Dear design office,

We build 1U servers for small data centres and need a hot-swap power module. Two sit side by side, and either carries the server while a technician changes the other with the rack running and no tools. We expect 30,000 modules a year.

Each takes 100 to 240 V at 50/60 Hz through a standard C14 inlet. It delivers 12 V within 5% at up to 45 A plus 12 V standby at 2 A, 550 W in all. It must carry full load through a 16 ms mains gap and meet IEC 62368-1.

The bay is 107 mm wide and 42 mm high inside. Its connector takes a 1.6 mm card edge with 2 x 25 contacts at 2.54 mm, centred 8.5 mm right of the module's centreline and 5.8 mm above its underside; the card's tip lies 265 mm behind the module's face. The left bay wall, 1 mm thick, has a catch slot 11 mm long and 15 mm high, starting 14.5 mm behind the face and centred 22 mm up. A floor key 35 mm left of centre, 3 mm wide and 0.7 mm high, covers the last 12 mm of the case's travel and must block an upside-down module.

With everything stowed, nothing may stand more than 20 mm ahead of the face; there it may overhang the left side by 3 mm. Technicians pull with up to 120 N. The release should need 5 to 20 N from a thumb. Keep the mass under 1.4 kg.

Air enters at the connector end at up to 40 °C and must leave through the face no more than 20 K warmer.

This is a mid-priced product. The maker stamps sheet metal and assembles electronics; it cannot deburr large thin panels, and final assembly is by hand.

Regards,
Server hardware purchasing

## Design

**What 42 mm of height allows**

I start with the heat. At full load on 100 V I allow 65 W of loss. For a 15 K rise in 40 °C air that needs 65 / (1.13 × 1005 × 15) = 3.8 l/s. A bought 40 x 28 mm fan gives 24 CFM, or 11 l/s, in free air; the resistance of a packed case has still to be set against its curve.

The fan settles the sheet. Floor and cover of 0.8 mm with 0.1 mm of play on each side make 40 + 0.2 + 1.6 = 41.8 mm. With 1.0 mm sheet it would be 42.2 mm, which does not enter the bay. So the case is 0.8 mm galvanised steel, 106 mm wide and 254 mm long. Its sheet weighs about 0.53 kg, so the 1.4 kg limit does not force me to aluminium.

The fan could stand at the connector end, but the 65 mm card edge leaves only 28 mm of case beside it. It goes in the face, right of centre, with the inlet to its left. It draws air through the rear grille and along the boards. It runs from the shared 12 V bus, so a module without mains does not let air flow back.

**One blank for floor, walls and face**

A separate face plate would need its own joints to carry the handle's pull. I fold the face up from the floor instead, between two corner reliefs. A flange on its top edge is screwed to the cover. The fan guard is embossed in the same sheet: a disc on four 2.4 mm spokes, raised 2.5 mm.

Cover skirts lying outside straight walls would widen the case, so the walls step in by 1.0 mm and the skirts lie flush. The M3 case screws have undercut heads 0.7 mm high, which also lie flush, and run in tapped collars. Base, cover and grille come from progressive dies. Because the panels cannot be deburred, every burr side is turned inward.

**Pulling it out**

A fixed bow with 25 mm of finger room and a 6 mm rod would stand 31 mm out, over the 20 mm limit. The handle therefore folds. It is a bail of 6 mm steel rod on two 7 mm posts, and swings half a turn: left over the empty inlet, or right over the fan. The posts stand on the fan's own 32 mm hole pitch. Stowed, the rod reaches 13.4 mm ahead of the face. Wave washers on its flattened ends hold it where it is left.

I design for 150 N, a quarter over the brief. As a simple beam between its arms the grip sees 150 × 32 / 4 = 1,200 N·mm, or 57 MPa in a 6 mm rod. The rod is cold-heading steel, bent, milled and drilled at the ends, and nickel plated; the posts are headed from wire, slotted, drilled, tapped and plated.

The face is the weak link. Held by its lower fold alone, it would take 75 × (35.4 + 3.4) = 2,910 N·mm there, and a fold 100.4 mm wide in 0.8 mm sheet has a section modulus of 10.7 mm³. That is 272 MPa, more than I trust this steel with. So the top flange and its cover screw have to share the pull. The post screws run the full depth of the fan through steel sleeves, which keep the clamping load off the plastic, and the fan's frame backs the face.

**Letting go with one thumb**

A pivoted hook with a coil spring would work, but it adds a pivot and a spring to fit by hand. A single leaf of 0.8 mm stainless spring strip does the job, riveted inside the left wall. Its tooth is two wings bent out at 45° that stand 2.5 mm through a window. Their slanted rear edges ride over the bay going in, and their square front edges hold.

The leaf is 24 mm wide and bends from about 66 mm behind the face. Drawing the tooth flush takes about 6 N at the thumb tab. A 1.5° set toward the wall, which keeps the leaf pressed home, brings that to about 10 N. The end of the face's top flange stops the travel. The tab is flame-retardant PC-ABS moulded over the leaf's tongue.

**Power and insulation**

Mains parts stand toward the face and the 12 V output toward the connector, so the heavy current stays short. A boost stage charges two bulk capacitors, 690 µF in all, to 390 V. A half bridge feeds a 16:1:1 transformer, and 390 / 2 / 16 gives 12.2 V. ORing MOSFETs keep a dead output stage from loading the bus; like the rectifiers and the output capacitors, they are not drawn.

Five insulated power packages lose 26.5 W between them. They share one sink sawn from a 6063 aluminium extrusion, with fins along the airflow. The output return carries 45 A, so I add a tinned copper plate of 13 mm² section beside the board's copper: 3.5 A/mm².

The main board is 1.6 mm glass epoxy with four copper layers, and its tongue is the card edge. The boost and half-bridge controllers stand on a separate upright card. The sink lies at rectified mains potential and the case is earthed. Flame-retardant polycarbonate film, 0.4 mm thick and cut on steel-rule dies, therefore lines the floor, the sides and the cover over the board's mains parts. On the left side it starts only behind the latch, 79 mm back; ahead of that, and at the notches round the cover's side screws, spacing has to insulate. The board layout has to keep 7.6 mm from primary to secondary.

Fan, inlet, semiconductors, magnetics, capacitors and fasteners are bought to catalogue sizes.

**Order on the bench**

Standoffs and the earth stud are pressed into the base, and the inlet snaps in. The handle is pinned to its posts. The fan is lowered behind the face with its sleeves and screwed on; a long driver then fixes the posts from the open rear. The earth lug goes on, the fan's wires are taped to the wall, and the latch is riveted. The liner and the soldered board follow from above, then the grille, the cover and the label.

**Check against the brief**

- Bay width 107 mm: met, 106.1 mm over the label. With the case pushed fully to the right, 1.5 mm of tooth still stands past the bay wall's inner face. The tooth is 10 mm long and under 10 mm high there, so it fits the slot. Pushed to the left, it also stands 1.5 mm out behind the 1 mm wall. The buyer has to say whether the second module sits right there; if so, the tooth must be shortened and the case's side play cut as well, or the tooth loses its hold when the case is pushed to the right.
- Bay height 42 mm: met only at nominal size, 41.8 mm. Sheet thickness, folding and flatness share the last 0.2 mm, so the first cases are to be gauged. A label on the cover would take half of that, so it is a low strip on the right wall, below the cover's skirt, where the bay has play to spare. Whether the dies can hold this has to be worked out before they are cut.
- Connector: met in outline; the contacts are left to the board layout. The card is 1.6 mm thick, offset 8.5 mm, centred 5.8 mm up, with its tip at 265 mm.
- Key: it fits; blocking is to be tested. The floor notch is 5 mm wide and 14 mm long. An inverted case stops 12 mm short, while its card stands out only 11 mm. The key catches just the cover's edge, so try it with force.
- Ahead of the face, 20 mm: met, 16.3 mm at the thumb tab. Left overhang, 3 mm: met, 1.8 mm at its ribs.
- Release 5 to 20 N: about 10 N worked out; to be tested.
- Pull of 120 N: to be tested on the first cases. How much of it the top flange takes has to be worked out before the base is released. Nobody should pull the handle with the cover off.
- Mass under 1.4 kg: about 1.2 kg estimated; to be weighed.
- Air rise of 20 K: to be tested. It needs 2.9 l/s. The sink should reach about 85 °C in 40 °C air, also to be tested.
- Mains gap of 16 ms: met with new capacitors, as worked out. From 390 to 330 V, 470 µF alone gives 10.2 J, or 17.5 ms at 580 W. A part 20% low gives 14 ms, and a gap that begins in the trough of the 100 Hz ripple takes off another 1.6 ms; at least 475 µF is needed. A second can of 220 µF therefore makes it 690 µF in all: 20% low that keeps 552 µF, or 19.0 ms with the ripple taken off. Cans have to stay 30 mm thick to fit under the cover, so the second does not thicken the first but stands ahead of it, 25 mm high. Once age takes another fifth, 442 µF is left, which is too little: the cans' life has to be worked out, and a larger second can found if it is short.
- Output, 12 V within 5% and 550 W: to be tested, with a shorted output among the first trials. The supervisor's firmware is still to be written.
- C14 inlet: met. At 100 V the input is 615 / 100 = 6.2 A, against its 10 A rating.
- IEC 62368-1: to be tested.
- Tool-free change: met by the tab and the handle.
- Price: not costed.

One more weak spot is the upper fan screw. Its countersink leaves 0.7 mm of sheet to the face's top edge, because the fan fills the height. Whether that rim holds must be settled on a sample.

design.py (build123d, millimetres) builds the pieces and their assembly, and ends with product, the parts list, where each made piece names the folder of its shop programs. Its other words: bodies: what moves as one, the first standing still; joins: how the copies of a body hold; joints: a tree, each at 0 in the pose drawn; holds_by: the pair that keeps a setting, or hand, or load; flexible: thin and springy; stops: copies that meet at the end of a range; cables: drawn only; order: each copy with the way it comes from, and how far; show: about six seconds of the product at work; part_of: the larger machine; in_place: wound, tied or threaded where it sits; limbs: a latch, tab or flap that bends as part of its piece; yearly: how many are made in a year; spec: the ratings, loads, sizes and flows of such a product; tools: tool points with their payload.

FILE: design.py
"""Hot-swap 550 W redundant power module: 100 to 240 V in, 12 V 45 A and 12 V standby out."""
import math

from build123d import *


# Case: the service face lies at y = 0
T, R = 0.8, 0.7  # sheet, inside bend radius
FAN, FAN_PLAY, PLAY, GAP, RELIEF = 40, 0.1, 0.2, 0.4, 1.5
W, H = 106, FAN + 2 * (FAN_PLAY + T)  # the fan fills the height; the case passes the 42 inside a 1U server
L = 254  # 265 with the card edge
SIDE, ROOF, MID = W / 2 - T, H - T, H / 2  # inside of the walls and of the cover, axis of fan and inlet
SKIRT_Z, WALL_Z = 37.7, 36.9  # lower edge of the cover's skirts and top of the walls, in front
JOGGLE = 1 / math.tan(math.radians(30))  # run of a step, for each mm of its rise
DEEP_Y, DEEP_Z = 80.5, 31.5  # behind the latch the skirts reach further down
LIPS = [(17, DEEP_Y, SKIRT_Z), (DEEP_Y, L, DEEP_Z)]  # the walls step inside the skirts: from, to, the skirt's edge
LIP_STEP, LIP_TOP = T + PLAY, ROOF - 0.3  # the cover seats on the lips
SKIRT_YS, SKIRT_SCREW_Z = (92, 170), DEEP_Z + 4
FOLD_X, CORNER = 50.2, 2.6  # the face is folded up from the floor between two corner reliefs, which are this high and deep
KEY_X, KEY_W, KEY_L = -35, 5, 14  # a notch for the bay's key: upside down, the case stops before the card edge strikes
COVER_SCREW = (-9.5, 6.8)
GRILLE_FLANGE, GRILLE_EAR, GRILLE_PLAY = 12, 14, 0.1
GRILLE_Y = L - 7
REAR_SCREWS = [(x, GRILLE_Y) for x in (-35, 35)]
FLUSH_HEAD, HEAD_T, SINK_DEPTH, COLLAR = 6, 0.7, 0.5, 1  # M3 flush screws: head, its height, countersink, tapped collar
VENT, VENT_PITCH, VENTS, VENT_Z = 4.7, 5.8, (16, 5), 22.9
LABEL, LABEL_T, LABEL_Y, LABEL_Z = (150, 22), 0.1, 140, 15  # on the right wall, below the skirt

# Face
FAN_X, FAN_PITCH, FAN_DEPTH = 17.7, 32, 28
FAN_BORE, FAN_HUB, FAN_VANE, FAN_HOLE, FAN_EDGE = 38, 25, 4, 4.3, 0.5  # the frame's broken edge lies in the fold
FAN_SCREW, FAN_HEAD, FAN_SINK = 4.8, 6.8, 6.4
FAN_LEFT = FAN_X - FAN / 2 - GAP
GUARD_D, DISC_D, SPOKE = 37.4, 21.6, 2.4
GUARD_RISE, GUARD_TOP = 2.5, 30  # the guard stands forward on slopes of 45 degrees, flat over this diameter
GUARD_PILOT = GUARD_TOP - 2.5 * T  # the windows reach this far before the guard is raised
PIVOT_X, SCREW_X = FAN_X - FAN_PITCH / 2, FAN_X + FAN_PITCH / 2
HOLE_ZS = (MID - FAN_PITCH / 2, MID + FAN_PITCH / 2)
INLET_X, INLET_FLANGE, INLET_CUT, INLET_DEPTH = -31.8, (25.6, 33, 4), (20, 27.5), 16
INLET_PINS = {"line": (2, -7), "neutral": (2, 7), "earth": (-2, 0)}  # IEC 60320 C14: with earth on the left, line lies below
INLET_FLOOR, INLET_TAB = INLET_FLANGE[2] - 17, 8  # floor of the recess, solder tabs
EAR_X, EAR_Y = (-40.3, FAN_LEFT - RELIEF), 12.5  # the flange under the cover; its left end stops the latch
EAR_CORNER = [(EAR_X[0] - 1, 1.5), (EAR_X[0] + 11, EAR_Y + 1), (EAR_X[0] - 1, EAR_Y + 1)]  # cut away for the latch
EARTH = (-12, 26)
CLINCH_HOLE, STUD_D, WASHER_T, LUG_T = 4.2, 4, 0.8, 0.75

# Handle
ROD, REACH, ROD_BEND = 6, 32, 6
TANG, TANG_L, TANG_R = 2.9, 6, 1  # the flat ends, measured from the pin
POST_D, POST_L, POST_CHAMFER, POST_HOLE = 7, 13.2, 0.4, 3.2
SLEEVE_D = 4.2  # the post screws bear on steel sleeves in the fan's holes
WAVE_T = 0.5  # a wave washer on each flat end holds the handle where it is left
SLOT_W, SLOT_FLOOR, END_PLAY = TANG + WAVE_T, 7.1, 0.25
PIVOT_Y = SLOT_FLOOR + ROD / 2 + END_PLAY
OVER = 4  # degrees past flat at which the play is used up and the flats meet the slots' floors
PIN_D, PIN_SEAT, PIN_EYE, PIN_HEAD = 2, 2.05, 2.15, (3, 0.5)  # the pins are riveted in the posts and run in the handle

# Latch
LEAF_T, LEAF_R = 0.8, 3.2
LEAF_Y, LEAF_Z, LEAF_ROOT = (7, 77), (10, 34), 66
RISER_Y, LEAF_PRELOAD = 15.5, 1.5  # the free leaf leans 1.5 degrees toward the wall
TONGUE_X, TONGUE_Z = (-53, -46.7), ROOF - GAP - PLAY
TOOTH_Y, TOOTH_W, TOOTH_Z = (15, 25), 15.2, sum(LEAF_Z) / 2
WING_ROOT, WING_L, WING_ANGLE, WING_LAND = 2.1, 4.8, 45, 1.5  # the tooth is two wings that stand 2.5 out of the wall
RIVET_D, RIVET_HEAD, RIVET_SINK = 2.5, 4.4, 3.6
RIVETS = [(LEAF_ROOT + 3, TOOTH_Z + z) for z in (-6, 6)]
TAB_X, TAB_Y, TAB_Z = (-54, -46.3), (-16.3, -4), (H - 4.5, H)
TAB_STEP, TAB_RIBS, TAB_RIB = (-50.2, H - 3.4), 5, 2.2
LATCH_TURN = math.degrees(math.atan((EAR_X[0] - TONGUE_X[1]) / LEAF_ROOT))

# Boards and what stands on them
BOARD_X, BOARD_Y, BOARD_Z, BOARD_T = 49, (41, L - 2), 5, 1.6
DECK = BOARD_Z + BOARD_T
EDGE_X, EDGE_W, EDGE_Y, PITCH = 8.5, 65, L + 11, 2.54  # card edge 2 x 25 at 2.54, off centre as a key
EDGE_PLAY = 1.2  # round the card edge, where it passes the grille
STANDOFFS = [(x, y) for y in (50, 154, 246) for x in (-45, 45)] + [(-3, 84), (-3, 177.5)]
BOARD_HOLE, LEAD_PLAY, LEAD_END = 3.2, 0.3, -BOARD_T - 1.2
LINER_T, LINER_X, LINER_TOP = 0.4, 50.4, ROOF - 0.8
LINER_Y, LINER_FLAP = (BOARD_Y[0], L - 3), (79, 212)  # the left flap begins behind the latch; the right one runs along all mains parts
FAN_LEAD_Z, FAN_LEAD, TAPE_YS = 20, 1.1, (50, 150)
SINK_X, SINK_Y, SINK_L, SPINE, FOOT = 18, 96, 75, 5, 4
FIN_T, FIN_L, FIN_PITCH, FINS, FIN_OVER = 1.2, 25, 4.5, 6, 11  # the top two fins run on over the devices
DEVICE_Z, BRIDGE_T, PACK_T = 20, 3.7, 2.7  # screw height, and what lies under its head
LEAD_X, PACK_Z, SHOULDER = 3, DEVICE_Z - 12.6, 3.2  # TO-220F: the lead row, the body's lower edge, the leads' stiff part
SINK_SCREWS = [(-5, SINK_Y + 5), (-5, SINK_Y + SINK_L - 5)]
CARD_X, CARD_Y, CARD_L, CARD_H, CARD_LIFT = -15.4, 108, 60, 27, 1
HEADER_PINS, HEADER_Y, HEADER_OUT, HEADER_UP = (0, 1, 2, 3, 5, 9, 10, 11, 15, 16, 19, 20, 21), 3, 6.5, 4
HEADER_NETS = "HOT RTN PGND VSENSE GATE VAUX ON FB HIGH HB LOW PGND TAP"
PLATE_T, PLATE_L, PLATE_H, PLATE_WING, PLATE_LEG = 1, 26.5, 13, 21, 2
MAINS_PLUG, MAINS_PITCH, FAN_PLUG = (-39.5, 61), 7.92, (45.5, 222)
LEADS = {  # kind: lead diameter, and where its leads meet the board
    "bridge": (1.2, [(LEAD_X, PITCH * k) for k in (3, 1, -1, -3)]),
    "mosfet": (0.9, [(LEAD_X, -PITCH), (LEAD_X + 4, 0), (LEAD_X, PITCH)]),
    "diode": (0.9, [(LEAD_X, -PITCH), (LEAD_X, PITCH)]),
    "filter": (1.0, [(-5, 6), (5, 6), (-5, -6), (5, -6)]),
    "boost": (1.2, [(5, -9), (-5, 9)]),
    "bulk": (1.2, [(-5, 26), (5, 26)]),
    "upright": (1.2, [(-5, 0), (5, 0)]),
    "resonant": (1.0, [(-7, -5), (-7, 5)]),
    "main": (1.8, [(8, -16), (-8, -16)] + [(x + k, 16) for x in (-12, 0, 12) for k in (-3, 0, 3)]),
    "standby": (0.8, [(x, -7.5) for x in (-7.5, -2, 4, 7.5)] + [(4, 7.5), (-4, 7.5)]),
    "header": (0.7, [(0, HEADER_Y + PITCH * k) for k in HEADER_PINS]),
    "plate": (2.3, [(0, 2 - PLATE_L + 3.6 * k) for k in range(4)] + [(2 - PLATE_WING + 3.6 * k, 0) for k in range(4)]),
}
PARTS = {  # reference: kind, x, y
    "L1": ("filter", -2, 60), "L2": ("filter", 24, 60), "D1": ("bridge", SINK_X, 108), "L3": ("boost", 40, 132),
    "Q1": ("mosfet", SINK_X, 126), "D2": ("diode", SINK_X, 138.5), "C1": ("bulk", -34.4, 121), "C2": ("upright", -27, 82),
    "Q2": ("mosfet", SINK_X, 151), "Q3": ("mosfet", SINK_X, 163.5), "L4": ("resonant", 37.5, 168),
    "T1": ("main", 22, 198), "T2": ("standby", -38, 198), "W1": ("plate", 40.5, 249),
    "J3": ("header", CARD_X - HEADER_OUT, CARD_Y),
}
DEVICES = {"D1": BRIDGE_T, "Q1": PACK_T, "D2": PACK_T, "Q2": PACK_T, "Q3": PACK_T}

CUT = Mode.SUBTRACT
UP, DOWN = (Align.CENTER, Align.CENTER, Align.MIN), (Align.CENTER, Align.CENTER, Align.MAX)
FRONT, BACK, LEFT, RIGHT, UNDER = Rot(90, 0, 0), Rot(-90, 0, 0), Rot(0, -90, 0), Rot(0, 90, 0), Rot(180, 0, 0)  # where z points
WALL_SCREWS = [Pos(-W / 2, GRILLE_Y, MID) * LEFT, Pos(W / 2, GRILLE_Y, MID) * RIGHT]
SKIRT_SCREWS = [Pos(x, y, SKIRT_SCREW_Z) * way for x, way in ((-W / 2, LEFT), (W / 2, RIGHT)) for y in SKIRT_YS]


def block(xs, ys, zs, mode=Mode.ADD):
    """A box between two values on each axis."""
    with Locations(tuple(sum(v) / 2 for v in (xs, ys, zs))):
        Box(*(abs(b - a) for a, b in (xs, ys, zs)), mode=mode)


def folded(*points, t=T, r=R):
    """The section of a bent sheet, from the corners of its middle line."""
    points = [Vector(p) for p in points]
    normals = [(b - a).normalized().cross(Vector(0, 0, 1)) for a, b in zip(points, points[1:])]
    pairs = list(zip(normals[:1] + normals, normals + normals[-1:]))
    right, left = ([p + (m + n) / (1 + m.dot(n)) * side * t / 2 for p, (m, n) in zip(points, pairs)] for side in (1, -1))
    with BuildSketch() as section:
        Polygon(*right, *left[::-1], align=None)
        for (m, n), a, b in list(zip(pairs, right, left))[1:-1]:
            outer, inner = (a, b) if m.cross(n).Z > 0 else (b, a)
            fillet(section.vertices().sort_by_distance(outer)[0], r + t)
            fillet(section.vertices().sort_by_distance(inner)[0], r)
    return section.sketch


def mirrored(half):
    return [(-x, z) for x, z in half[::-1]] + half


def countersinks(places, d=FLUSH_HEAD):
    with Locations(*places):
        CounterSinkHole(d / 2 - SINK_DEPTH, d / 2, depth=T, counter_sink_angle=90)


def collars(places):
    """Extruded holes, tapped M3."""
    with Locations(*places):
        Cylinder((3 + T) / 2, COLLAR, align=UP)
        Cylinder(1.5, 2 * COLLAR, mode=CUT)


def behind(places, depth):
    """The same places, this far along the screws and facing the other way."""
    return [place * Pos(0, 0, -depth) * UNDER for place in places]


def leads(kind, way=lambda x, y: [(x, y, 1)]):
    """Leads that rise through the board, and go on by this way into the body."""
    d, pins = LEADS[kind]
    for pin in pins:
        points = [(*pin, LEAD_END), *way(*pin)]
        with BuildPart(mode=Mode.PRIVATE) as lead:
            with BuildLine():
                FilletPolyline(points, radius=d) if len(points) > 2 else Line(points)
            with BuildSketch(Plane(points[0])):
                Circle(d / 2)
            sweep()
        add(lead.part)


# Made pieces

def guard_dome(inside):
    """The room that the guard's front or back face encloses ahead of the panel."""
    with BuildPart() as dome:
        with Locations(Pos(FAN_X, T if inside else 0, MID) * FRONT):
            Cone(GUARD_TOP / 2 + GUARD_RISE, GUARD_TOP / 2, GUARD_RISE, align=UP)
    return dome.part


def guard_windows(d):
    with BuildSketch() as windows:
        Circle(d / 2)
        Circle(DISC_D / 2, mode=CUT)
        for angle in (45, -45):
            Rectangle(FAN, SPOKE, rotation=angle, mode=CUT)
        fillet(windows.vertices(), 0.5)
    return windows.sketch


def base_tray():
    """Floor, walls, face and the flange under the cover, folded from one blank; the guard is still flat."""
    wall, edge, top = SIDE + T / 2, SIDE - GAP, ROOF - R - T - GAP
    with BuildPart() as tray:
        with BuildSketch(Plane.XZ):
            add(folded(*mirrored([(wall, T / 2), (wall, WALL_Z)])))
        extrude(amount=-LIPS[0][0])
        for start, end, skirt in LIPS:
            high = skirt - 0.6
            low = high - JOGGLE * LIP_STEP
            with BuildSketch(Plane.XZ.offset(-start)):
                add(folded(*mirrored([(wall, T / 2), (wall, low), (wall - LIP_STEP, high), (wall - LIP_STEP, LIP_TOP)])))
            extrude(amount=start - end)
            block((-W, W), (start - RELIEF, start), (low - 1, H), CUT)
        block((R - SIDE, SIDE - R), (0, CORNER), (0, T), CUT)
        block((KEY_X - KEY_W / 2, KEY_X + KEY_W / 2), (L - KEY_L, L), (0, T), CUT)
        with BuildSketch(Plane.YZ):  # face
            add(folded((CORNER, T / 2), (T / 2, T / 2), (T / 2, CORNER)))
        extrude(amount=FOLD_X, both=True)
        block((-edge, edge), (0, T), (CORNER, top))
        block((FAN_LEFT, edge), (0, T), (top, ROOF - PLAY))
        with BuildSketch(Plane.YZ.offset(EAR_X[0])):
            add(folded((T / 2, top), (T / 2, ROOF - T / 2), (EAR_Y, ROOF - T / 2)))
        extrude(amount=EAR_X[1] - EAR_X[0])
        with BuildSketch(Plane.XY.offset(ROOF)):
            Polygon(*EAR_CORNER, align=None)
        extrude(amount=-T, mode=CUT)
        with BuildSketch(Plane.XZ):
            with Locations((FAN_X, MID)):
                add(guard_windows(GUARD_PILOT))
            with Locations((INLET_X, MID)):
                RectangleRounded(*INLET_CUT, 1)
            with Locations(*[(PIVOT_X, z) for z in HOLE_ZS]):
                Circle(POST_HOLE / 2)
        extrude(amount=-T, mode=CUT)
        with BuildSketch(Plane.YZ.offset(-SIDE)):  # window for the latch's tooth
            with Locations((sum(TOOTH_Y) / 2, TOOTH_Z)):
                RectangleRounded(TOOTH_Y[1] - TOOTH_Y[0] + 1, TOOTH_W, 0.5)
        extrude(amount=-T, mode=CUT)
        collars(behind([Pos(*COVER_SCREW, ROOF)], T) + behind(SKIRT_SCREWS, LIP_STEP + T))
        countersinks([Pos(-W / 2, y, z) * LEFT for y, z in RIVETS], RIVET_SINK)
        countersinks(WALL_SCREWS)
        with Locations(*STANDOFFS):
            Hole(CLINCH_HOLE / 2, T)
        with Locations(EARTH):
            Hole(STUD_D / 2, T)
    return tray.part


def make_base():
    with BuildPart() as base:
        add(base_tray())
        add(guard_dome(inside=False))
        add(guard_dome(inside=True), mode=CUT)
        with BuildSketch(Plane.XZ):
            with Locations((FAN_X, MID)):
                add(guard_windows(GUARD_D))
        extrude(amount=GUARD_RISE, both=True, mode=CUT)
        countersinks([Pos(SCREW_X, 0, z) * FRONT for z in HOLE_ZS], FAN_SINK)
    return base.part


def make_cover():
    with BuildPart() as cover:
        with BuildSketch(Plane.XZ):
            add(folded(*mirrored([(SIDE + T / 2, H - T / 2), (SIDE + T / 2, DEEP_Z)])))
        extrude(amount=-L)
        block((-W, W), (0, DEEP_Y), (0, SKIRT_Z), CUT)
        countersinks([Pos(x, y, H) for x, y in [COVER_SCREW, *REAR_SCREWS]] + SKIRT_SCREWS)
    return cover.part


def make_grille():
    edge, top, ear = SIDE - R - T - GAP, ROOF - R - T - GAP, SIDE - GRILLE_PLAY - T / 2
    with BuildPart() as grille:
        block((-edge, edge), (L - T, L), (T + PLAY, top))
        with BuildSketch(Plane.XY.offset(MID)):
            add(folded(*mirrored([(ear, L - T / 2), (ear, L - GRILLE_FLANGE)])))
        extrude(amount=GRILLE_EAR / 2, both=True)
        with BuildSketch(Plane.YZ):
            add(folded((L - T / 2, top), (L - T / 2, ROOF - T / 2), (L - GRILLE_FLANGE, ROOF - T / 2)))
        extrude(amount=edge, both=True)
        with BuildSketch(Plane.XZ.offset(-L)):
            with Locations((0, VENT_Z)), GridLocations(VENT_PITCH, VENT_PITCH, *VENTS):
                RectangleRounded(VENT, VENT, 0.5)
            with Locations((EDGE_X, BOARD_Z + BOARD_T / 2)):
                RectangleRounded(EDGE_W + 2 * EDGE_PLAY, BOARD_T + 2 * EDGE_PLAY, 0.5)
        extrude(amount=T, mode=CUT)
        collars([Pos(x, y, ROOF - T) * UNDER for x, y in REAR_SCREWS] + behind(WALL_SCREWS, 2 * T + GRILLE_PLAY))
    return grille.part


def make_label():
    with BuildPart() as label:
        with BuildSketch():
            RectangleRounded(*LABEL, 2)
        extrude(amount=LABEL_T)
    return label.part


def make_liner():
    floor = LINER_X - 1.3
    with BuildPart() as liner:
        with BuildSketch(Plane.XZ.offset(-LINER_Y[0])):
            add(folded(*mirrored([(LINER_X, T + LINER_T / 2), (LINER_X, LINER_TOP)]), t=LINER_T, r=1))
        extrude(amount=LINER_Y[0] - LINER_FLAP[1])
        block((-W, -floor), (0, LINER_FLAP[0]), (0, H), CUT)
        block((-floor, floor), LINER_Y, (T, T + LINER_T))
        for y in SKIRT_YS:
            block((-W, W), (y - 3.5, y + 3.5), (SKIRT_SCREW_Z - 3.5, H), CUT)
        with Locations(*STANDOFFS):
            Hole(2.3, 2 * T)
    return liner.part


def make_cover_liner():
    with BuildPart() as liner:
        with BuildSketch():
            RectangleRounded(2 * LINER_X, LINER_FLAP[1] - LINER_Y[0], 2, align=(Align.CENTER, Align.MIN))
        extrude(amount=LINER_T)
    return liner.part


def tooth_wing():
    """The upper wing, from its root. Its slanted edge is the ramp going in; its square edge runs unbroken through the wall and holds."""
    angle, (front, rear) = math.radians(WING_ANGLE), TOOTH_Y
    way, bend = Vector(-math.sin(angle), 0, -math.cos(angle)), (LEAF_R + LEAF_T / 2) * math.tan(angle / 2) + 0.05
    with BuildPart() as wing:
        with BuildSketch(Plane.XZ.offset(-front)):
            add(folded((0, 0), (0, -WING_ROOT), (WING_L * way.X, WING_L * way.Z - WING_ROOT), t=LEAF_T, r=LEAF_R))
        extrude(amount=front - rear)
        with BuildSketch(Plane((0, 0, -WING_ROOT), way, way.cross(Vector(0, 1, 0)))):
            Polygon((bend, rear), (WING_L, front + WING_LAND), (WING_L + 1, front + WING_LAND), (WING_L + 1, rear + 1), (bend, rear + 1), align=None)
        extrude(amount=LEAF_T, both=True, mode=CUT)
    return wing.part


def make_latch():
    x, z = -SIDE + LEAF_T / 2, TONGUE_Z - LEAF_T / 2
    (left, right), tangent, inner, notch = TONGUE_X, -SIDE + LEAF_T + LEAF_R, TONGUE_X[1] + 4.7, LEAF_Y[0] - RELIEF
    with BuildPart() as latch:
        with BuildSketch(Plane.YZ.offset(-SIDE)):  # leaf
            with Locations((sum(LEAF_Y) / 2, sum(LEAF_Z) / 2)):
                Rectangle(LEAF_Y[1] - LEAF_Y[0], LEAF_Z[1] - LEAF_Z[0])
            with Locations((sum(TOOTH_Y) / 2, TOOTH_Z)):
                Rectangle(TOOTH_Y[1] - TOOTH_Y[0] + 2, TOOTH_W, mode=CUT)
            with Locations(*RIVETS):
                Circle(RIVET_D / 2 + 0.05, mode=CUT)
        extrude(amount=LEAF_T)
        wing = Pos(x, 0, TOOTH_Z + TOOTH_W / 2) * tooth_wing()
        add(wing)
        mirror(wing, about=Plane.XY.offset(TOOTH_Z))
        with BuildSketch(Plane.XZ.offset(-LEAF_Y[0])):
            add(folded((x, LEAF_Z[1]), (x, z), (inner, z), t=LEAF_T, r=LEAF_R))
        extrude(amount=LEAF_Y[0] - RISER_Y)
        with BuildSketch(Plane.XY.offset(TONGUE_Z)):  # tongue, keyed into the thumb tab
            Polygon((inner, LEAF_Y[0]), (tangent + 0.4, LEAF_Y[0]), (tangent + 0.4, notch), (-SIDE + 1, notch), (-SIDE + 1, -0.4), (left, -0.4),
                    (left, TAB_Y[1]), (left + 0.6, TAB_Y[1]), (left + 0.6, TAB_Y[0] + 1.5), (right - 1, TAB_Y[0] + 1.5), (right - 1, TAB_Y[1]),
                    (right, TAB_Y[1]), (right, 2), align=None)
            with Locations(((left + right) / 2 - 0.2, sum(TAB_Y) / 2)):
                Circle(1, mode=CUT)
        extrude(amount=-LEAF_T)
    return latch.part


def make_thumb_tab():
    parting, length = Plane.XY.offset(TONGUE_Z - LEAF_T / 2), TAB_Y[1] - TAB_Y[0]
    with BuildPart() as tab:
        for z in TAB_Z:
            rise = z - parting.origin.Z
            with BuildSketch(parting):
                with Locations((sum(TAB_X) / 2, sum(TAB_Y) / 2)):
                    RectangleRounded(TAB_X[1] - TAB_X[0], length, 0.5)
            extrude(amount=rise, taper=1.5)
            with BuildSketch(parting):
                with Locations((TAB_X[0] + 0.3, sum(TAB_Y) / 2)), GridLocations(0, (length - TAB_RIB - 0.2) / (TAB_RIBS - 1), 1, TAB_RIBS):
                    Circle(TAB_RIB / 2)
            extrude(amount=rise, taper=1.5)
        with BuildSketch(Plane.XZ) as step:
            Polygon(TAB_STEP, (TAB_STEP[0] - 1, TAB_Z[0]), (TAB_X[1], TAB_Z[0]), (TAB_X[1], TAB_STEP[1]), align=None)
            fillet(step.vertices().sort_by_distance(TAB_STEP)[0], 0.6)
        extrude(amount=-TAB_Y[0], mode=CUT)
        add(make_latch(), mode=CUT)
    return tab.part

def make_handle():
    arm = FAN_PITCH / 2
    with BuildPart() as handle:
        with BuildLine():
            FilletPolyline((ROD / 2, 0, arm), (-REACH, 0, arm), (-REACH, 0, -arm), (ROD / 2, 0, -arm), radius=ROD_BEND)
        with BuildSketch(Plane.YZ.offset(ROD / 2)):
            with Locations((0, arm)):
                Circle(ROD / 2)
        sweep()
        with BuildSketch(Plane.XZ):  # flats
            with Locations(*[(0, z + side * (TANG + ROD) / 2) for z in (arm, -arm) for side in (1, -1)]):
                RectangleRounded(2 * TANG_L, ROD, TANG_R)
        extrude(amount=ROD, both=True, mode=CUT)
        with BuildSketch():  # the ends are round about the pins
            Rectangle(ROD, 2 * ROD, align=(Align.MIN, Align.CENTER))
            Circle(ROD / 2, mode=CUT)
            Circle(PIN_EYE / 2)
        extrude(amount=FAN_PITCH, both=True, mode=CUT)
    return handle.part

def make_post():
    with BuildPart() as post:
        Cylinder(POST_D / 2, POST_L, align=UP)
        chamfer(post.edges().filter_by(GeomType.CIRCLE), POST_CHAMFER)
        block((-POST_D, POST_D), (-SLOT_W / 2, SLOT_W / 2), (SLOT_FLOOR, POST_L), CUT)
        Cylinder(1.5, SLOT_FLOOR, align=UP, mode=CUT)  # M3
        with Locations(Pos(0, 0, PIVOT_Y) * FRONT):
            Hole(PIN_SEAT / 2, POST_D)
    return post.part


def sink_section():
    """Spine against the devices at x = 0, a foot on the board that stands back from their pads, and fins toward -x."""
    zs = [DEVICE_Z + FIN_PITCH * (k - (FINS - 1) / 2) - FIN_T / 2 for k in range(FINS)]
    with BuildSketch() as section:
        corner = (Align.MAX, Align.MIN)
        Rectangle(SPINE, zs[-1] + FIN_T, align=corner)
        Rectangle(SPINE + FIN_L, FOOT, align=corner)
        Rectangle(1.5, 1.5, align=corner, mode=CUT)
        with Locations(*[(0, z) for z in zs]):
            Rectangle(SPINE + FIN_L, FIN_T, align=corner)
        with Locations(*[(FIN_OVER, z) for z in zs[-2:]]):
            Rectangle(FIN_OVER, FIN_T, align=corner)
        fillet(section.vertices(), 0.4)
    return section.sketch


def make_heat_sink():
    with BuildPart() as sink:
        with BuildSketch(Plane.XZ):
            add(sink_section())
        extrude(amount=-SINK_L)
        with Locations(*[Pos(0, PARTS[ref][2] - SINK_Y, DEVICE_Z) * RIGHT for ref in DEVICES]):
            Hole(1.5, SPINE)
        with Locations(*[Pos(x - SINK_X, y - SINK_Y, 0) * UNDER for x, y in SINK_SCREWS]):
            Hole(1.5, FOOT)
    return sink.part


def make_copper_plate():  # carries the return from the rectifiers round the output capacitors to its fingers
    with BuildPart() as plate:
        with BuildSketch():
            add(folded((0, -PLATE_L), (0, 0), (-PLATE_WING, 0), t=PLATE_T, r=1))
        extrude(amount=PLATE_H)
        with Locations(*[Pos(x, y) * Rot(0, 0, 90 if x else 0) for x, y in LEADS["plate"][1]]):
            Box(PLATE_T, PLATE_LEG, -LEAD_END, align=DOWN)
    return plate.part


def board_outline():
    half = [(BOARD_X, BOARD_Y[0]), (BOARD_X, BOARD_Y[1])]
    tongue = [(EDGE_X + side * EDGE_W / 2, y) for side, y in ((1, BOARD_Y[1]), (1, EDGE_Y), (-1, EDGE_Y), (-1, BOARD_Y[1]))]
    with BuildSketch() as outline:
        Polygon(*half, *tongue, *[(-x, y) for x, y in half[::-1]], align=None)
        fillet(outline.vertices(), 1)
    return outline.sketch


def make_main_board():
    with BuildPart() as board:
        with BuildSketch():
            add(board_outline())
            with Locations(*STANDOFFS, *SINK_SCREWS):
                Circle(BOARD_HOLE / 2, mode=CUT)
            for kind, x, y in PARTS.values():
                with Locations(*[(x + u, y + v) for u, v in LEADS[kind][1]]):
                    Circle((LEADS[kind][0] + LEAD_PLAY) / 2, mode=CUT)
        extrude(amount=BOARD_T)
    return board.part


def card_outline():
    with BuildSketch() as outline:
        RectangleRounded(CARD_L, CARD_H, 1, align=(Align.MAX, Align.MIN))
    return outline.sketch


def make_control_card():
    with BuildPart() as card:
        with BuildSketch():
            add(card_outline())
            with Locations(*[(-y, HEADER_UP - CARD_LIFT) for _, y in LEADS["header"][1]]):
                Circle((LEADS["header"][0] + LEAD_PLAY) / 2, mode=CUT)
        extrude(amount=BOARD_T)
    return card.part


# Bought pieces: their outsides only, without windings, motor, knurls and teeth

def make_fan_frame():
    with BuildPart() as frame:
        with BuildSketch():
            RectangleRounded(FAN, FAN, 3)
        extrude(amount=FAN_DEPTH)
        chamfer(frame.edges().filter_by(Plane.XY), FAN_EDGE)
        Hole(FAN_BORE / 2, FAN_DEPTH)
        with GridLocations(FAN_PITCH, FAN_PITCH, 2, 2):
            Hole(FAN_HOLE / 2, FAN_DEPTH)
        with Locations((0, 0, LABEL_T)):
            Cylinder(FAN_HUB / 2, FAN_VANE, align=UP)
        with PolarLocations(FAN_HUB / 2, 5, start_angle=2), Locations((3, 0, FAN_VANE / 2 + 0.3)):
            Box(9, 1, FAN_VANE - 0.8, rotation=(25, 0, 20))
    return frame.part


def make_fan_seal():  # the sticker that closes the hub
    with BuildPart() as seal:
        Cylinder(FAN_HUB / 2 - 0.5, LABEL_T, align=UP)
    return seal.part


def make_fan_rotor():
    low, high = FAN_VANE + 0.5, FAN_DEPTH - 1
    with BuildPart() as blade:
        for radius, chord, lean in ((FAN_HUB / 2 - 4, 18, 62), (FAN_BORE / 2, 27, 40)):
            with BuildSketch(Plane.YZ.offset(radius)):
                with Locations((0, (low + high) / 2)):
                    Rectangle(chord, 1, rotation=lean)
        loft()
        Cylinder(FAN_BORE / 2 - 0.5, FAN_DEPTH, align=UP, mode=Mode.INTERSECT)
    with BuildPart() as rotor:
        with Locations((0, 0, low)):
            Cylinder(FAN_HUB / 2 - 0.5, high - low, align=UP)
        fillet(rotor.edges().group_by(Axis.Z)[-1], 2)
        with PolarLocations(0, 5):
            add(blade.part)
    return rotor.part


def make_inlet():
    """IEC 60320 C14: recess 24.4 x 16.4, pins 2 x 4, 14 apart, earth 4 off and 3 longer."""
    wide, high, proud = INLET_FLANGE
    with BuildPart() as inlet:
        with BuildSketch():
            RectangleRounded(wide, high, 0.8)
        extrude(amount=proud)
        with BuildSketch():
            RectangleRounded(INLET_CUT[0] - 0.3, INLET_CUT[1] - 0.3, 1.2)
        extrude(amount=-INLET_DEPTH)
        with BuildSketch(Plane.XY.offset(proud)) as recess:
            Polygon((8.2, -12.2), (8.2, 12.2), (-3.4, 12.2), (-8.2, 7.4), (-8.2, -7.4), (-3.4, -12.2), align=None)
            fillet(recess.vertices(), 1.5)
        extrude(amount=INLET_FLOOR - proud, mode=CUT)
        chamfer(inlet.faces().sort_by(Axis.Z)[-1].inner_wires()[0].edges(), 0.8)
        for x, y in INLET_PINS.values():
            block((x - 2, x + 2), (y - 0.4, y + 0.4), (INLET_FLOOR, -INLET_DEPTH), CUT)
        with BuildSketch(Plane.YZ):  # snaps
            Polygon((INLET_CUT[1] / 2 - 0.5, -T), (INLET_CUT[1] / 2 - 0.5, -T - 6), (INLET_CUT[1] / 2 + 0.6, -T), align=None)
            mirror(about=Plane.YZ)
        extrude(amount=4, both=True)
    return inlet.part


def make_inlet_pin(length):
    with BuildPart() as pin:
        block((-2, 2), (-1, 1), (INLET_FLOOR, INLET_FLOOR + length))
        chamfer(pin.edges().group_by(Axis.Z)[-1], 0.4)
        block((-2, 2), (-0.4, 0.4), (INLET_FLOOR, -INLET_DEPTH - INLET_TAB))
    return pin.part


def cross_recess(z, size):
    with BuildPart(mode=Mode.PRIVATE) as recess:
        with Locations((0, 0, z)):
            Box(size, size / 5, size / 2, align=DOWN)
            Box(size / 5, size, size / 2, align=DOWN)
            Cone(size / 8, size / 2, size / 2.2, align=DOWN, mode=Mode.INTERSECT)
    add(recess.part, mode=CUT)


def make_countersunk(d, length, head, deep):
    with BuildPart() as screw:
        Cylinder(d / 2, length, align=DOWN)
        Cone(head / 2 - deep, head / 2, deep, align=DOWN)
        cross_recess(0, 0.6 * head if d < 4 else 0.7 * head)
    return screw.part


def make_pan_screw(length):
    with BuildPart() as screw:
        Cylinder(2.8, 2.4, align=UP)
        fillet(screw.edges().group_by(Axis.Z)[-1], 1.2)
        Cylinder(1.5, length, align=DOWN)
        cross_recess(2.4, 3.2)
    return screw.part


def make_rivet():
    with BuildPart() as rivet:
        Cone(RIVET_D / 2, RIVET_SINK / 2, (RIVET_SINK - RIVET_D) / 2, align=DOWN)
        Cylinder(RIVET_D / 2, T + LEAF_T, align=DOWN)
        with Locations((0, 0, -T - LEAF_T)):
            Cylinder(RIVET_HEAD / 2, 0.8, align=DOWN)
    return rivet.part


def make_ring(outer, bore, height):
    with BuildPart() as ring:
        Cylinder(outer / 2, height, align=UP)
        if bore:
            Hole(bore / 2, height)
    return ring.part


def make_pivot_pin():
    with BuildPart() as pin:
        Cylinder(PIN_HEAD[0] / 2, POST_D + 2 * PIN_HEAD[1])
        fillet(pin.edges().filter_by(GeomType.CIRCLE), 0.4)
        Cylinder(PIN_HEAD[0], POST_D, mode=CUT)
        Cylinder(PIN_D / 2, POST_D)
    return pin.part


def make_lead_tape():
    """Holds the fan's four wires flat on the wall."""
    t, half = 0.1, 2 * FAN_LEAD + 0.4
    with BuildPart() as tape:
        with BuildSketch():
            add(folded(*mirrored([(half, FAN_LEAD + 1.5 * t), (half + 1, t / 2), (half + 5, t / 2)]), t=t, r=0.3))
        extrude(amount=7.5, both=True)
    return tape.part


def make_earth_nut():
    with BuildPart() as nut:
        with BuildSketch():
            RegularPolygon(3.5, 6, major_radius=False)
            Circle(STUD_D / 2, mode=CUT)
        extrude(amount=3.2)
    return nut.part


def make_earth_lug():
    with BuildPart() as lug:
        with BuildSketch():
            Circle(4)
            Rectangle(7, 2.8, align=(Align.MAX, Align.CENTER))
            Circle(2.15, mode=CUT)
        extrude(amount=LUG_T)
        with BuildSketch(Plane.YZ.offset(-6.2)):
            with Locations((0, 1.65)):
                Circle(1.65)
                Circle(0.9, mode=CUT)
        extrude(amount=-4.8)
    return lug.part


def make_device(kind):
    """An insulated power package, its back on x = 0. The leads leave its bottom; a drain's is formed forward below its shoulder."""
    d, pins = LEADS[kind]
    with BuildPart() as device:
        if kind == "bridge":
            block((0, BRIDGE_T), (-11, 11), (PACK_Z, DEVICE_Z + 5.5))
        else:
            block((0, PACK_T), (-5, 5), (PACK_Z, DEVICE_Z + 3.3))
            block((0, 4.7), (-5, 5), (PACK_Z, DEVICE_Z - 3.5))
        with Locations(Pos(0, 0, DEVICE_Z) * RIGHT):
            Hole(1.65, 5)
        with Locations(*[(LEAD_X, y, PACK_Z) for _, y in pins]):
            Box(d + 0.1, d + 0.5, SHOULDER, align=DOWN)
        crank = lambda x, y: [(x, y, 0.7), (LEAD_X, y, PACK_Z - SHOULDER - 0.6)] if x > LEAD_X else []
        leads(kind, lambda x, y: [*crank(x, y), (LEAD_X, y, PACK_Z)])
    return device.part


def make_ring_choke(kind, outer, bore, wide):
    with BuildPart() as choke:
        with Locations(Pos(0, 0, outer / 2 + 0.5) * RIGHT):
            Cylinder(outer / 2, wide)
            Hole(bore / 2, wide)
        fillet(choke.edges().filter_by(GeomType.CIRCLE), 3)
        Box(wide, 0.75 * outer, 1.5, align=UP)
        leads(kind)
    return choke.part


def make_ferrite(kind, wide, deep, high, coil):
    """A taped ferrite core round its coil, on an insulating base with pins."""
    rails = 2 * max(abs(y) for _, y in LEADS[kind][1]) + 3
    with BuildPart() as part:
        Box(wide + 2, rails, 2.5, align=UP)
        Box(wide, deep, high, align=UP)
        with Locations((0, 0, high / 2 + 1)):
            Cylinder(coil / 2, 0.6 * high)
        leads(kind)
    return part.part


def make_bulk_capacitor():
    with BuildPart() as can:
        with Locations(Pos(0, 0, 15) * FRONT):
            Cylinder(15, 45)
        fillet(can.edges().filter_by(GeomType.CIRCLE), 1)
        leads("bulk", lambda x, y: [(x, y, 15), (x, 20, 15)])
    return can.part


def make_upright_capacitor():
    with BuildPart() as can:
        Cylinder(15, 25, align=UP)
        fillet(can.edges().filter_by(GeomType.CIRCLE), 1)
        leads("upright")
    return can.part


def make_silicone_bead():
    with BuildPart() as bead:
        block((4, 10), (-15, 15), (0, 4))
        add(make_bulk_capacitor(), mode=CUT)
    return bead.part


def make_header():
    pins = LEADS["header"][1]
    with BuildPart() as header:
        block((HEADER_OUT - BOARD_T - 2.5, HEADER_OUT - BOARD_T), (pins[0][1] - PITCH / 2, pins[-1][1] + PITCH / 2), (0, HEADER_UP + PITCH / 2))
        leads("header", lambda x, y: [(x, y, HEADER_UP), (HEADER_OUT + 1.2, y, HEADER_UP)])
    return header.part


def on_board(ref):
    return Pos(*PARTS[ref][1:], DECK)


if __name__ == "__main__":
    flush, short, long_screw, device_screw = make_countersunk(3, 5, FLUSH_HEAD, HEAD_T), make_pan_screw(6), make_pan_screw(35), make_pan_screw(8)
    fan_screw = make_countersunk(FAN_SCREW, 10, FAN_HEAD, (FAN_HEAD - FAN_SCREW) / 2)
    post, pin, rivet, standoff = make_post(), make_pivot_pin(), make_rivet(), make_ring(CLINCH_HOLE, 3, BOARD_Z)
    mosfet, filter_choke, washer = make_device("mosfet"), make_ring_choke("filter", 22, 8, 13), make_ring(8, 4.3, WASHER_T)
    blade, bead, tape = make_inlet_pin(12), make_silicone_bead(), make_lead_tape()
    wave, sleeve = make_ring(5, 2.2, WAVE_T), make_ring(SLEEVE_D, POST_HOLE, FAN_DEPTH)
    fan, inlet = Pos(FAN_X, T, MID) * BACK, Pos(INLET_X, 0, MID) * FRONT
    assembly = Compound(children=[
        make_base(),  # Base-1
        make_cover(),  # Cover-1
        make_grille(),  # Rear grille-1
        Location(Plane((W / 2, LABEL_Y, LABEL_Z), (0, 1, 0), (1, 0, 0))) * make_label(),  # Label-1
        make_liner(),  # Liner-1
        Pos(0, LINER_Y[0], ROOF - LINER_T) * make_cover_liner(),  # Cover liner-1
        *[Location(Plane((SIDE, y, FAN_LEAD_Z), (0, 0, 1), (0, -1, 0))) * tape for y in TAPE_YS],  # Lead tape
        make_latch(),  # Latch-1
        make_thumb_tab(),  # Thumb tab-1
        *[Pos(-W / 2, y, z) * LEFT * rivet for y, z in RIVETS],  # Latch rivet
        Pos(PIVOT_X, -PIVOT_Y, MID - WAVE_T / 2) * make_handle(),  # Handle-1
        *[Pos(PIVOT_X, 0, z) * FRONT * post for z in HOLE_ZS],  # Handle post
        *[Pos(PIVOT_X, -PIVOT_Y, z) * pin for z in HOLE_ZS],  # Pivot pin
        *[Pos(PIVOT_X, -PIVOT_Y, z + SLOT_W / 2 - WAVE_T) * wave for z in HOLE_ZS],  # Wave washer
        *[Pos(PIVOT_X, T, z) * BACK * sleeve for z in HOLE_ZS],  # Post sleeve
        *[Pos(PIVOT_X, T + FAN_DEPTH, z) * BACK * long_screw for z in HOLE_ZS],  # Post screw
        fan * make_fan_frame(),  # Fan frame-1
        fan * make_fan_seal(),  # Fan bearing seal-1
        fan * make_fan_rotor(),  # Fan rotor-1
        *[Pos(SCREW_X, (FAN_SINK - FAN_HEAD) / 2, z) * FRONT * Rot(0, 0, 30) * fan_screw for z in HOLE_ZS],  # Fan screw
        inlet * make_inlet(),  # Mains inlet-1
        *[inlet * Pos(INLET_PINS[pole]) * blade for pole in ("line", "neutral")],  # Inlet pin
        inlet * Pos(INLET_PINS["earth"]) * make_inlet_pin(15),  # Inlet earth pin-1
        Pos(*EARTH, 0) * make_ring(STUD_D, 0, 10),  # Earth stud-1
        *[Pos(*EARTH, z) * washer for z in (T, T + WASHER_T + LUG_T)],  # Toothed washer
        Pos(*EARTH, T + WASHER_T) * make_earth_lug(),  # Earth lug-1
        Pos(*EARTH, T + 2 * WASHER_T + LUG_T) * make_earth_nut(),  # Earth nut-1
        *[place * flush for place in WALL_SCREWS],  # Case screw
        *[Pos(x, y, H) * flush for x, y in [COVER_SCREW, *REAR_SCREWS]],  # Case screw
        *[place * flush for place in SKIRT_SCREWS],  # Case screw
        *[Pos(x, y, 0) * standoff for x, y in STANDOFFS],  # Standoff
        Pos(0, 0, BOARD_Z) * make_main_board(),  # Main board-1
        *[Pos(x, y, DECK) * short for x, y in STANDOFFS],  # Board screw
        *[Pos(x, y, BOARD_Z) * UNDER * short for x, y in SINK_SCREWS],  # Board screw
        Pos(SINK_X, SINK_Y, DECK) * make_heat_sink(),  # Heat sink-1
        on_board("D1") * make_device("bridge"),  # Bridge rectifier-1
        on_board("D2") * make_device("diode"),  # Boost diode-1
        on_board("Q1") * mosfet,  # Boost MOSFET-1
        *[on_board(ref) * mosfet for ref in ("Q2", "Q3")],  # Power MOSFET
        *[on_board(ref) * Pos(thick, 0, DEVICE_Z) * RIGHT * device_screw for ref, thick in DEVICES.items()],  # Device screw
        *[on_board(ref) * filter_choke for ref in ("L1", "L2")],  # Filter choke
        on_board("L3") * make_ring_choke("boost", 31, 10, 16),  # Boost choke-1
        on_board("C1") * make_bulk_capacitor(),  # Bulk capacitor-1
        on_board("C2") * make_upright_capacitor(),  # Upright capacitor-1
        *[on_board("C1") * Rot(0, 0, turn) * bead for turn in (0, 180)],  # Silicone bead
        on_board("L4") * make_ferrite("resonant", 20, 12, 19, 18),  # Resonant choke-1
        on_board("T1") * make_ferrite("main", 35, 22, 31, 31),  # Main transformer-1
        on_board("T2") * make_ferrite("standby", 19, 6, 18, 14),  # Standby transformer-1
        on_board("W1") * make_copper_plate(),  # Copper plate-1
        on_board("J3") * make_header(),  # Card header-1
        Location(Plane((CARD_X, CARD_Y, DECK + CARD_LIFT), (0, -1, 0), (-1, 0, 0))) * make_control_card(),  # Control card-1
    ])

STEEL = {"material": "galvanised steel DX51D", "finish": "zinc steel"}
SOLDERED = ["Filter choke-1", "Filter choke-2", "Boost choke-1", "Bulk capacitor-1", "Upright capacitor-1", "Resonant choke-1", "Main transformer-1",
            "Standby transformer-1", "Copper plate-1"]
COOLED = ["Bridge rectifier-1", "Boost MOSFET-1", "Boost diode-1", "Power MOSFET-1", "Power MOSFET-2"]
FAN_UNIT = "fan 40 x 28 12 V 7 W 24 CFM 450 Pa, holes 4.3, four wires"
INLET_UNIT = "IEC appliance inlet C14, 10 A 250 V, snap-in, 0.8 mm panel, solder tabs"


def copies(name, first, last):
    return [f"{name}-{k}" for k in range(first, last + 1)]


def put(names, way, travel):
    return {"put": [names] if isinstance(names, str) else names, "from": way, "travel": travel}


def unit(name, material, finish, grams, **more):
    return {"bought": name, "material": material, "finish": finish, "grams": grams, **more}


def thread(d, pitch, start, end, male=True):
    return {"male": male, "d": d, "pitch": pitch, "from": start, "to": end}


def wire(d, colour, *through):
    return {"d": d, "finish": f"{colour} plastic", "through": [["case", *point] for point in through]}


def inlet_tab(name):
    return [INLET_X + INLET_PINS[name][0], INLET_DEPTH + INLET_TAB, MID + INLET_PINS[name][1]]


PX, NX, PY, NY, PZ, NZ = [1, 0, 0], [-1, 0, 0], [0, 1, 0], [0, -1, 0], [0, 0, 1], [0, 0, -1]

product = {
    "name": "Hot-swap 550 W redundant power module",
    "yearly": 30000,
    "pieces": {
        "Base": {"folder": "base", **STEEL},
        "Cover": {"folder": "cover", **STEEL},
        "Rear grille": {"folder": "grille", **STEEL},
        "Label": {"folder": "label", "material": "PET", "finish": "white plastic"},
        "Liner": {"folder": "liner", "material": "PC V0", "finish": "white plastic", "flexible": True},
        "Cover liner": {"folder": "cover_liner", "material": "PC V0", "finish": "white plastic", "flexible": True},
        "Latch": {"folder": "latch", "material": "stainless spring steel 301", "finish": "stainless steel"},
        "Thumb tab": {"folder": "thumb_tab", "material": "PC-ABS V0", "finish": "black plastic"},
        "Handle": {"folder": "handle", "material": "cold-heading steel C10C", "finish": "nickel"},
        "Handle post": {"folder": "post", "material": "cold-heading steel C10C", "finish": "nickel",
                        "threads": [thread(3, 0.5, [0, 0, 0], [0, 0, SLOT_FLOOR], male=False)]},
        "Heat sink": {"folder": "heat_sink", "material": "aluminium 6063-T6", "finish": "aluminium"},
        "Copper plate": {"folder": "copper_plate", "material": "copper", "finish": "tin"},
        "Main board": {"folder": "main_board", "material": "FR4", "finish": "green plastic"},
        "Control card": {"folder": "control_card", "material": "FR4", "finish": "green plastic"},
        "Fan frame": unit(FAN_UNIT, "pbt, glass-filled", "black plastic", 30),
        "Fan rotor": unit(FAN_UNIT, "pbt, glass-filled", "black plastic", 18),
        "Fan bearing seal": unit(FAN_UNIT, "PET", "light grey plastic", 0.1),
        "Mains inlet": unit(INLET_UNIT, "PA6 V0", "black plastic", 7),
        "Inlet pin": unit(INLET_UNIT, "brass", "nickel", 1.2),
        "Inlet earth pin": unit(INLET_UNIT, "brass", "nickel", 1.4),
        "Bridge rectifier": unit("bridge rectifier 800 V 8 A, GBU, 10 W loss", "epoxy", "black plastic", 4),
        "Boost MOSFET": unit("MOSFET 600 V 0.1 ohm, TO-220F, 7.5 W loss", "epoxy", "black plastic", 2),
        "Power MOSFET": unit("MOSFET 600 V 0.1 ohm, TO-220F, 3 W loss", "epoxy", "black plastic", 2),
        "Boost diode": unit("silicon carbide diode 650 V 8 A, TO-220F, 3 W loss", "epoxy", "black plastic", 2),
        "Filter choke": unit("common-mode ring choke 2 x 4 mH 8 A", "ferrite", "copper", 22),
        "Boost choke": unit("powder-core ring choke 620 uH 8 A", "iron powder", "copper", 60),
        "Resonant choke": unit("litz-wire choke 35 uH 5 A, 14 A peak, PQ20", "ferrite", "yellow plastic", 20),
        "Main transformer": unit("resonant transformer PQ35, 16:1:1, 210 uH, reinforced insulation, core taped", "ferrite", "yellow plastic", 105),
        "Standby transformer": unit("flyback transformer EE19, 12 V 2 A and 19 V bias, reinforced insulation, core taped", "ferrite", "yellow plastic", 10),
        "Bulk capacitor": unit("electrolytic capacitor 470 uF 450 V 105 C, 30 x 45, terminals bent for lying", "aluminium", "black plastic", 50),

        "Upright capacitor": unit("electrolytic capacitor 220 uF 450 V 105 C, 30 x 25, snap-in", "aluminium", "black plastic", 28),
        "Silicone bead": unit("one-part silicone adhesive, V0, as cured", "silicone", "white plastic", 0.5),
        "Card header": unit("right-angle pin header 2.54, 22 ways, 13 pins", "brass", "black plastic", 2),
        "Pivot pin": unit("flat-head rivet 2 x 9, as set", "steel", "nickel", 0.2, set=True),
        "Wave washer": {"bought": "DIN137 M2"},
        "Post sleeve": unit("steel spacer tube 4.2 x 3.2 x 28", "steel", "zinc steel", 1.3),
        "Lead tape": unit("polyester electrical tape 15 wide, self-adhesive", "PET", "yellow plastic", 0.05, flexible=True),
        "Latch rivet": unit("countersunk rivet 2.5 x 4, as set", "steel", "zinc steel", 0.2, set=True),
        "Case screw": unit("countersunk screw M3 x 5, undercut head, cross recess", "steel", "zinc steel", 0.35,
                           threads=[thread(3, 0.5, [0, 0, -HEAD_T], [0, 0, -5])]),
        "Fan screw": unit("self-tapping fan screw 4.8 x 10, countersunk, cross recess", "steel", "nickel", 1.2,
                          threads=[thread(FAN_SCREW, -1.6, [0, 0, -1], [0, 0, -10])]),
        # All M3 screws carry a locking patch, and the power devices lie on thermal grease
        "Post screw": {"bought": "ISO7045 M3x35"},
        "Board screw": {"bought": "ISO7045 M3x6"},
        "Device screw": {"bought": "ISO7045 M3x8"},
        "Standoff": {"bought": "STANDOFF M3x5"},
        "Earth stud": {"bought": "STUD M4x10"},
        "Earth nut": {"bought": "ISO4032 M4"},

        "Toothed washer": unit("toothed lock washer DIN 6798 M4", "spring steel", "zinc steel", 0.2),
        "Earth lug": unit("crimp ring terminal M4, bare, 0.5-1.5 mm2", "copper, tinned", "tin", 0.6),
    },
    "bodies": {"case": ["Base-1"], "handle": ["Handle-1"], "rotor": ["Fan rotor-1"]},
    "joins": [
        # Standoffs and stud are self-clinching, of the kind for thin sheet, which flows into their grooves
        *[[name, "Base-1", "press"] for name in [*copies("Standoff", 1, 8), "Earth stud-1"]],
        ["Mains inlet-1", "Base-1", "snap"],
        *[[f"Pivot pin-{k}", f"Handle post-{k}", "stake"] for k in (1, 2)],
        *[[name, "Latch-1", "stake"] for name in copies("Latch rivet", 1, 2)],
        ["Thumb tab-1", "Latch-1", "overmould"], ["Label-1", "Base-1", "glue"], ["Cover liner-1", "Cover-1", "glue"],
        *[[name, "Base-1", "glue"] for name in ["Liner-1", *copies("Lead tape", 1, 2)]],
        *[[name, "Main board-1", "solder"] for name in [*SOLDERED, *COOLED, "Card header-1"]],
        ["Card header-1", "Control card-1", "solder"],
        # Heavy parts are fixed with silicone as well; it is drawn only at the lying capacitor
        *[[name, "Main board-1", "glue"] for name in ["Boost choke-1", "Upright capacitor-1", "Resonant choke-1", "Main transformer-1", *copies("Silicone bead", 1, 2)]],
        *[[name, "Bulk capacitor-1", "glue"] for name in copies("Silicone bead", 1, 2)],
    ],
    "joints": [
        {"name": "swing", "type": "hinge", "on": "case", "moves": "handle", "at": [PIVOT_X, -PIVOT_Y, MID], "axis": PZ, "range": [-OVER, 180 + OVER],
         "holds_by": ["Wave washer-1", "Handle-1"]},  # the upper washer presses alike
        {"name": "fan", "type": "hinge", "on": "case", "moves": "rotor", "at": [FAN_X, T, MID], "axis": PY},
    ],
    # The leaf really bends along its length: 12 N at the tab draw the tooth in by 3.2, of which 2.4 free it
    "limbs": [{"name": "latch", "of": "Latch-1", "box": [[-W / 2 - 5, TAB_Y[0], LEAF_Z[0] - 1], [EAR_X[0], LEAF_ROOT, H]],
               "at": [-SIDE + LEAF_T / 2, LEAF_ROOT, TOOTH_Z], "axis": PZ, "range": [0, LATCH_TURN], "with": ["Thumb tab-1"]}],
    "stops": [{"joint": "swing", "at": -OVER, "between": ["Handle-1", "Handle post-1"]},
              {"joint": "swing", "at": 180 + OVER, "between": ["Handle-1", "Handle post-1"]},
              {"joint": "latch", "at": LATCH_TURN, "between": ["latch", "Base-1"]}],
    "cables": [
        # The wires are soldered to the inlet's tabs and sleeved on the bench; their plug is left out, and earth is green and yellow
        wire(2.4, "brown", (inlet_tab("line"), PY), ([-43, 50, 22], PY), ([MAINS_PLUG[0], MAINS_PLUG[1] + MAINS_PITCH / 2, DECK + 9], NZ)),
        wire(2.4, "blue", (inlet_tab("neutral"), PY), ([-34, 44, 27], PY), ([MAINS_PLUG[0], MAINS_PLUG[1] - MAINS_PITCH / 2, DECK + 9], NZ)),
        wire(2.4, "green", (inlet_tab("earth"), PY), ([-40, 34, 13], NZ), ([-34, 27, 4], PX), ([EARTH[0] - 11, EARTH[1], T + WASHER_T + 1.65], PX)),
        # The fan's wires are taped to the wall, and pass the whole mains side behind the liner; their plug is left out
        *[wire(FAN_LEAD, colour, ([FAN_X + FAN / 2, 12, z], PX), *[([SIDE - 0.6, y, z], PY) for y in (36, *TAPE_YS, LINER_FLAP[1] + 1)],
               ([FAN_PLUG[0], FAN_PLUG[1] + 2 * k, DECK + 6], NZ))
          for k, colour in enumerate(("black", "red", "yellow", "blue")) for z in [FAN_LEAD_Z + FAN_LEAD * (k - 1.5)]],
    ],
    "order": [
        {"put": ["Base-1"]},
        put([*copies("Standoff", 1, 8), "Earth stud-1"], NZ, 12),
        put(["Mains inlet-1", *copies("Inlet pin", 1, 2), "Inlet earth pin-1"], NY, 30),
        {"group": "handle", "steps": [
            {"put": ["Handle-1"]}, put(copies("Wave washer", 1, 2), PZ, 4), put(copies("Handle post", 1, 2), PY, 10),
            put("Pivot pin-1", NZ, 10), put("Pivot pin-2", PZ, 10)]},
        {"group": "fan", "steps": [{"put": ["Fan frame-1", "Fan bearing seal-1", "Fan rotor-1"]}, put(copies("Post sleeve", 1, 2), PY, 30)]},
        put("@fan", PZ, 45), put(copies("Fan screw", 1, 2), NY, 14), put("@handle", NY, 10), put(copies("Post screw", 1, 2), PY, 40),
        put("Toothed washer-1", PZ, 12), put("Earth lug-1", PZ, 12), put("Toothed washer-2", PZ, 12), put("Earth nut-1", PZ, 12),
        put(copies("Lead tape", 1, 2), NX, 10),
        {"group": "release", "steps": [{"put": ["Latch-1"]}, put("Thumb tab-1", NY, 14)]},  # moulded round the tongue, not slid on
        {"put": ["@release"], "path": [[5, 0, 0], [0, 0, 32]]},
        put(copies("Latch rivet", 1, 2), NX, 6),
        {"group": "sink", "steps": [{"put": ["Heat sink-1"]}, put(COOLED, PX, 10), put(copies("Device screw", 1, 5), PX, 12)]},
        {"group": "card", "steps": [{"put": ["Control card-1"]}, put("Card header-1", NX, 8)]},
        {"group": "board", "steps": [
            {"put": ["Main board-1"]}, put("@card", PZ, 35), put(SOLDERED, PZ, 40), put("@sink", PZ, 40), put(copies("Board screw", 9, 10), NZ, 10),
            {"put": copies("Silicone bead", 1, 2), "in_place": "poured"}]},
        put("Liner-1", PZ, 45),
        put("@board", PZ, 45),
        put(copies("Board screw", 1, 8), PZ, 45),
        put("Rear grille-1", PY, 25), put("Case screw-1", NX, 8), put("Case screw-2", PX, 8),
        {"group": "lid", "steps": [{"put": ["Cover-1"]}, put("Cover liner-1", NZ, 12)]},
        put("@lid", PZ, 12), put(copies("Case screw", 3, 5), PZ, 8), put(copies("Case screw", 6, 7), NX, 8), put(copies("Case screw", 8, 9), PX, 8),
        put("Label-1", PX, 5),
    ],
    "show": [{"move": {"swing": 90}, "seconds": 1}, {"move": {"latch": LATCH_TURN}, "seconds": 0.7}, {"move": {"latch": 0}, "seconds": 0.4},
             {"move": {"swing": 180}, "seconds": 0.8}, {"move": {"swing": 0}, "seconds": 1.2}, {"move": {"fan": 1800}, "seconds": 2, "steady": True}],
    "part_of": "1U server",
    "spec": {
        "size": [W, None, H], "grams": 1200, "volts": 230, "watts": 550,  # it takes 100 to 240 V
        "mates": [["Mains inlet-1", "C14"], ["Fan frame-1", "fan 40"], ["Base-1", "fan 40 seat"]],
        "swap": {"pull": NY, "grip": "Handle-1", "release": "latch", "tools": False},
        "air": {"in": PY, "watts": 65, "rise": 15},  # the loss at full load on 100 V
        "amps": {"Copper plate-1": 45},  # the planes beside it take a share
        "live": {"Heat sink-1": 340},  # it lies on the rectified mains' minus
        # The face passes the handle's pull to the floor by its fold, and to the cover by its top flange and screw; the fan's frame backs it
        # The pull of the handle when it is swung out, taken at its pins
        "loads": [{"on": "Handle-1", "newtons": 150, "way": NY, "at": [PIVOT_X, -PIVOT_Y, MID]}],
    },
}
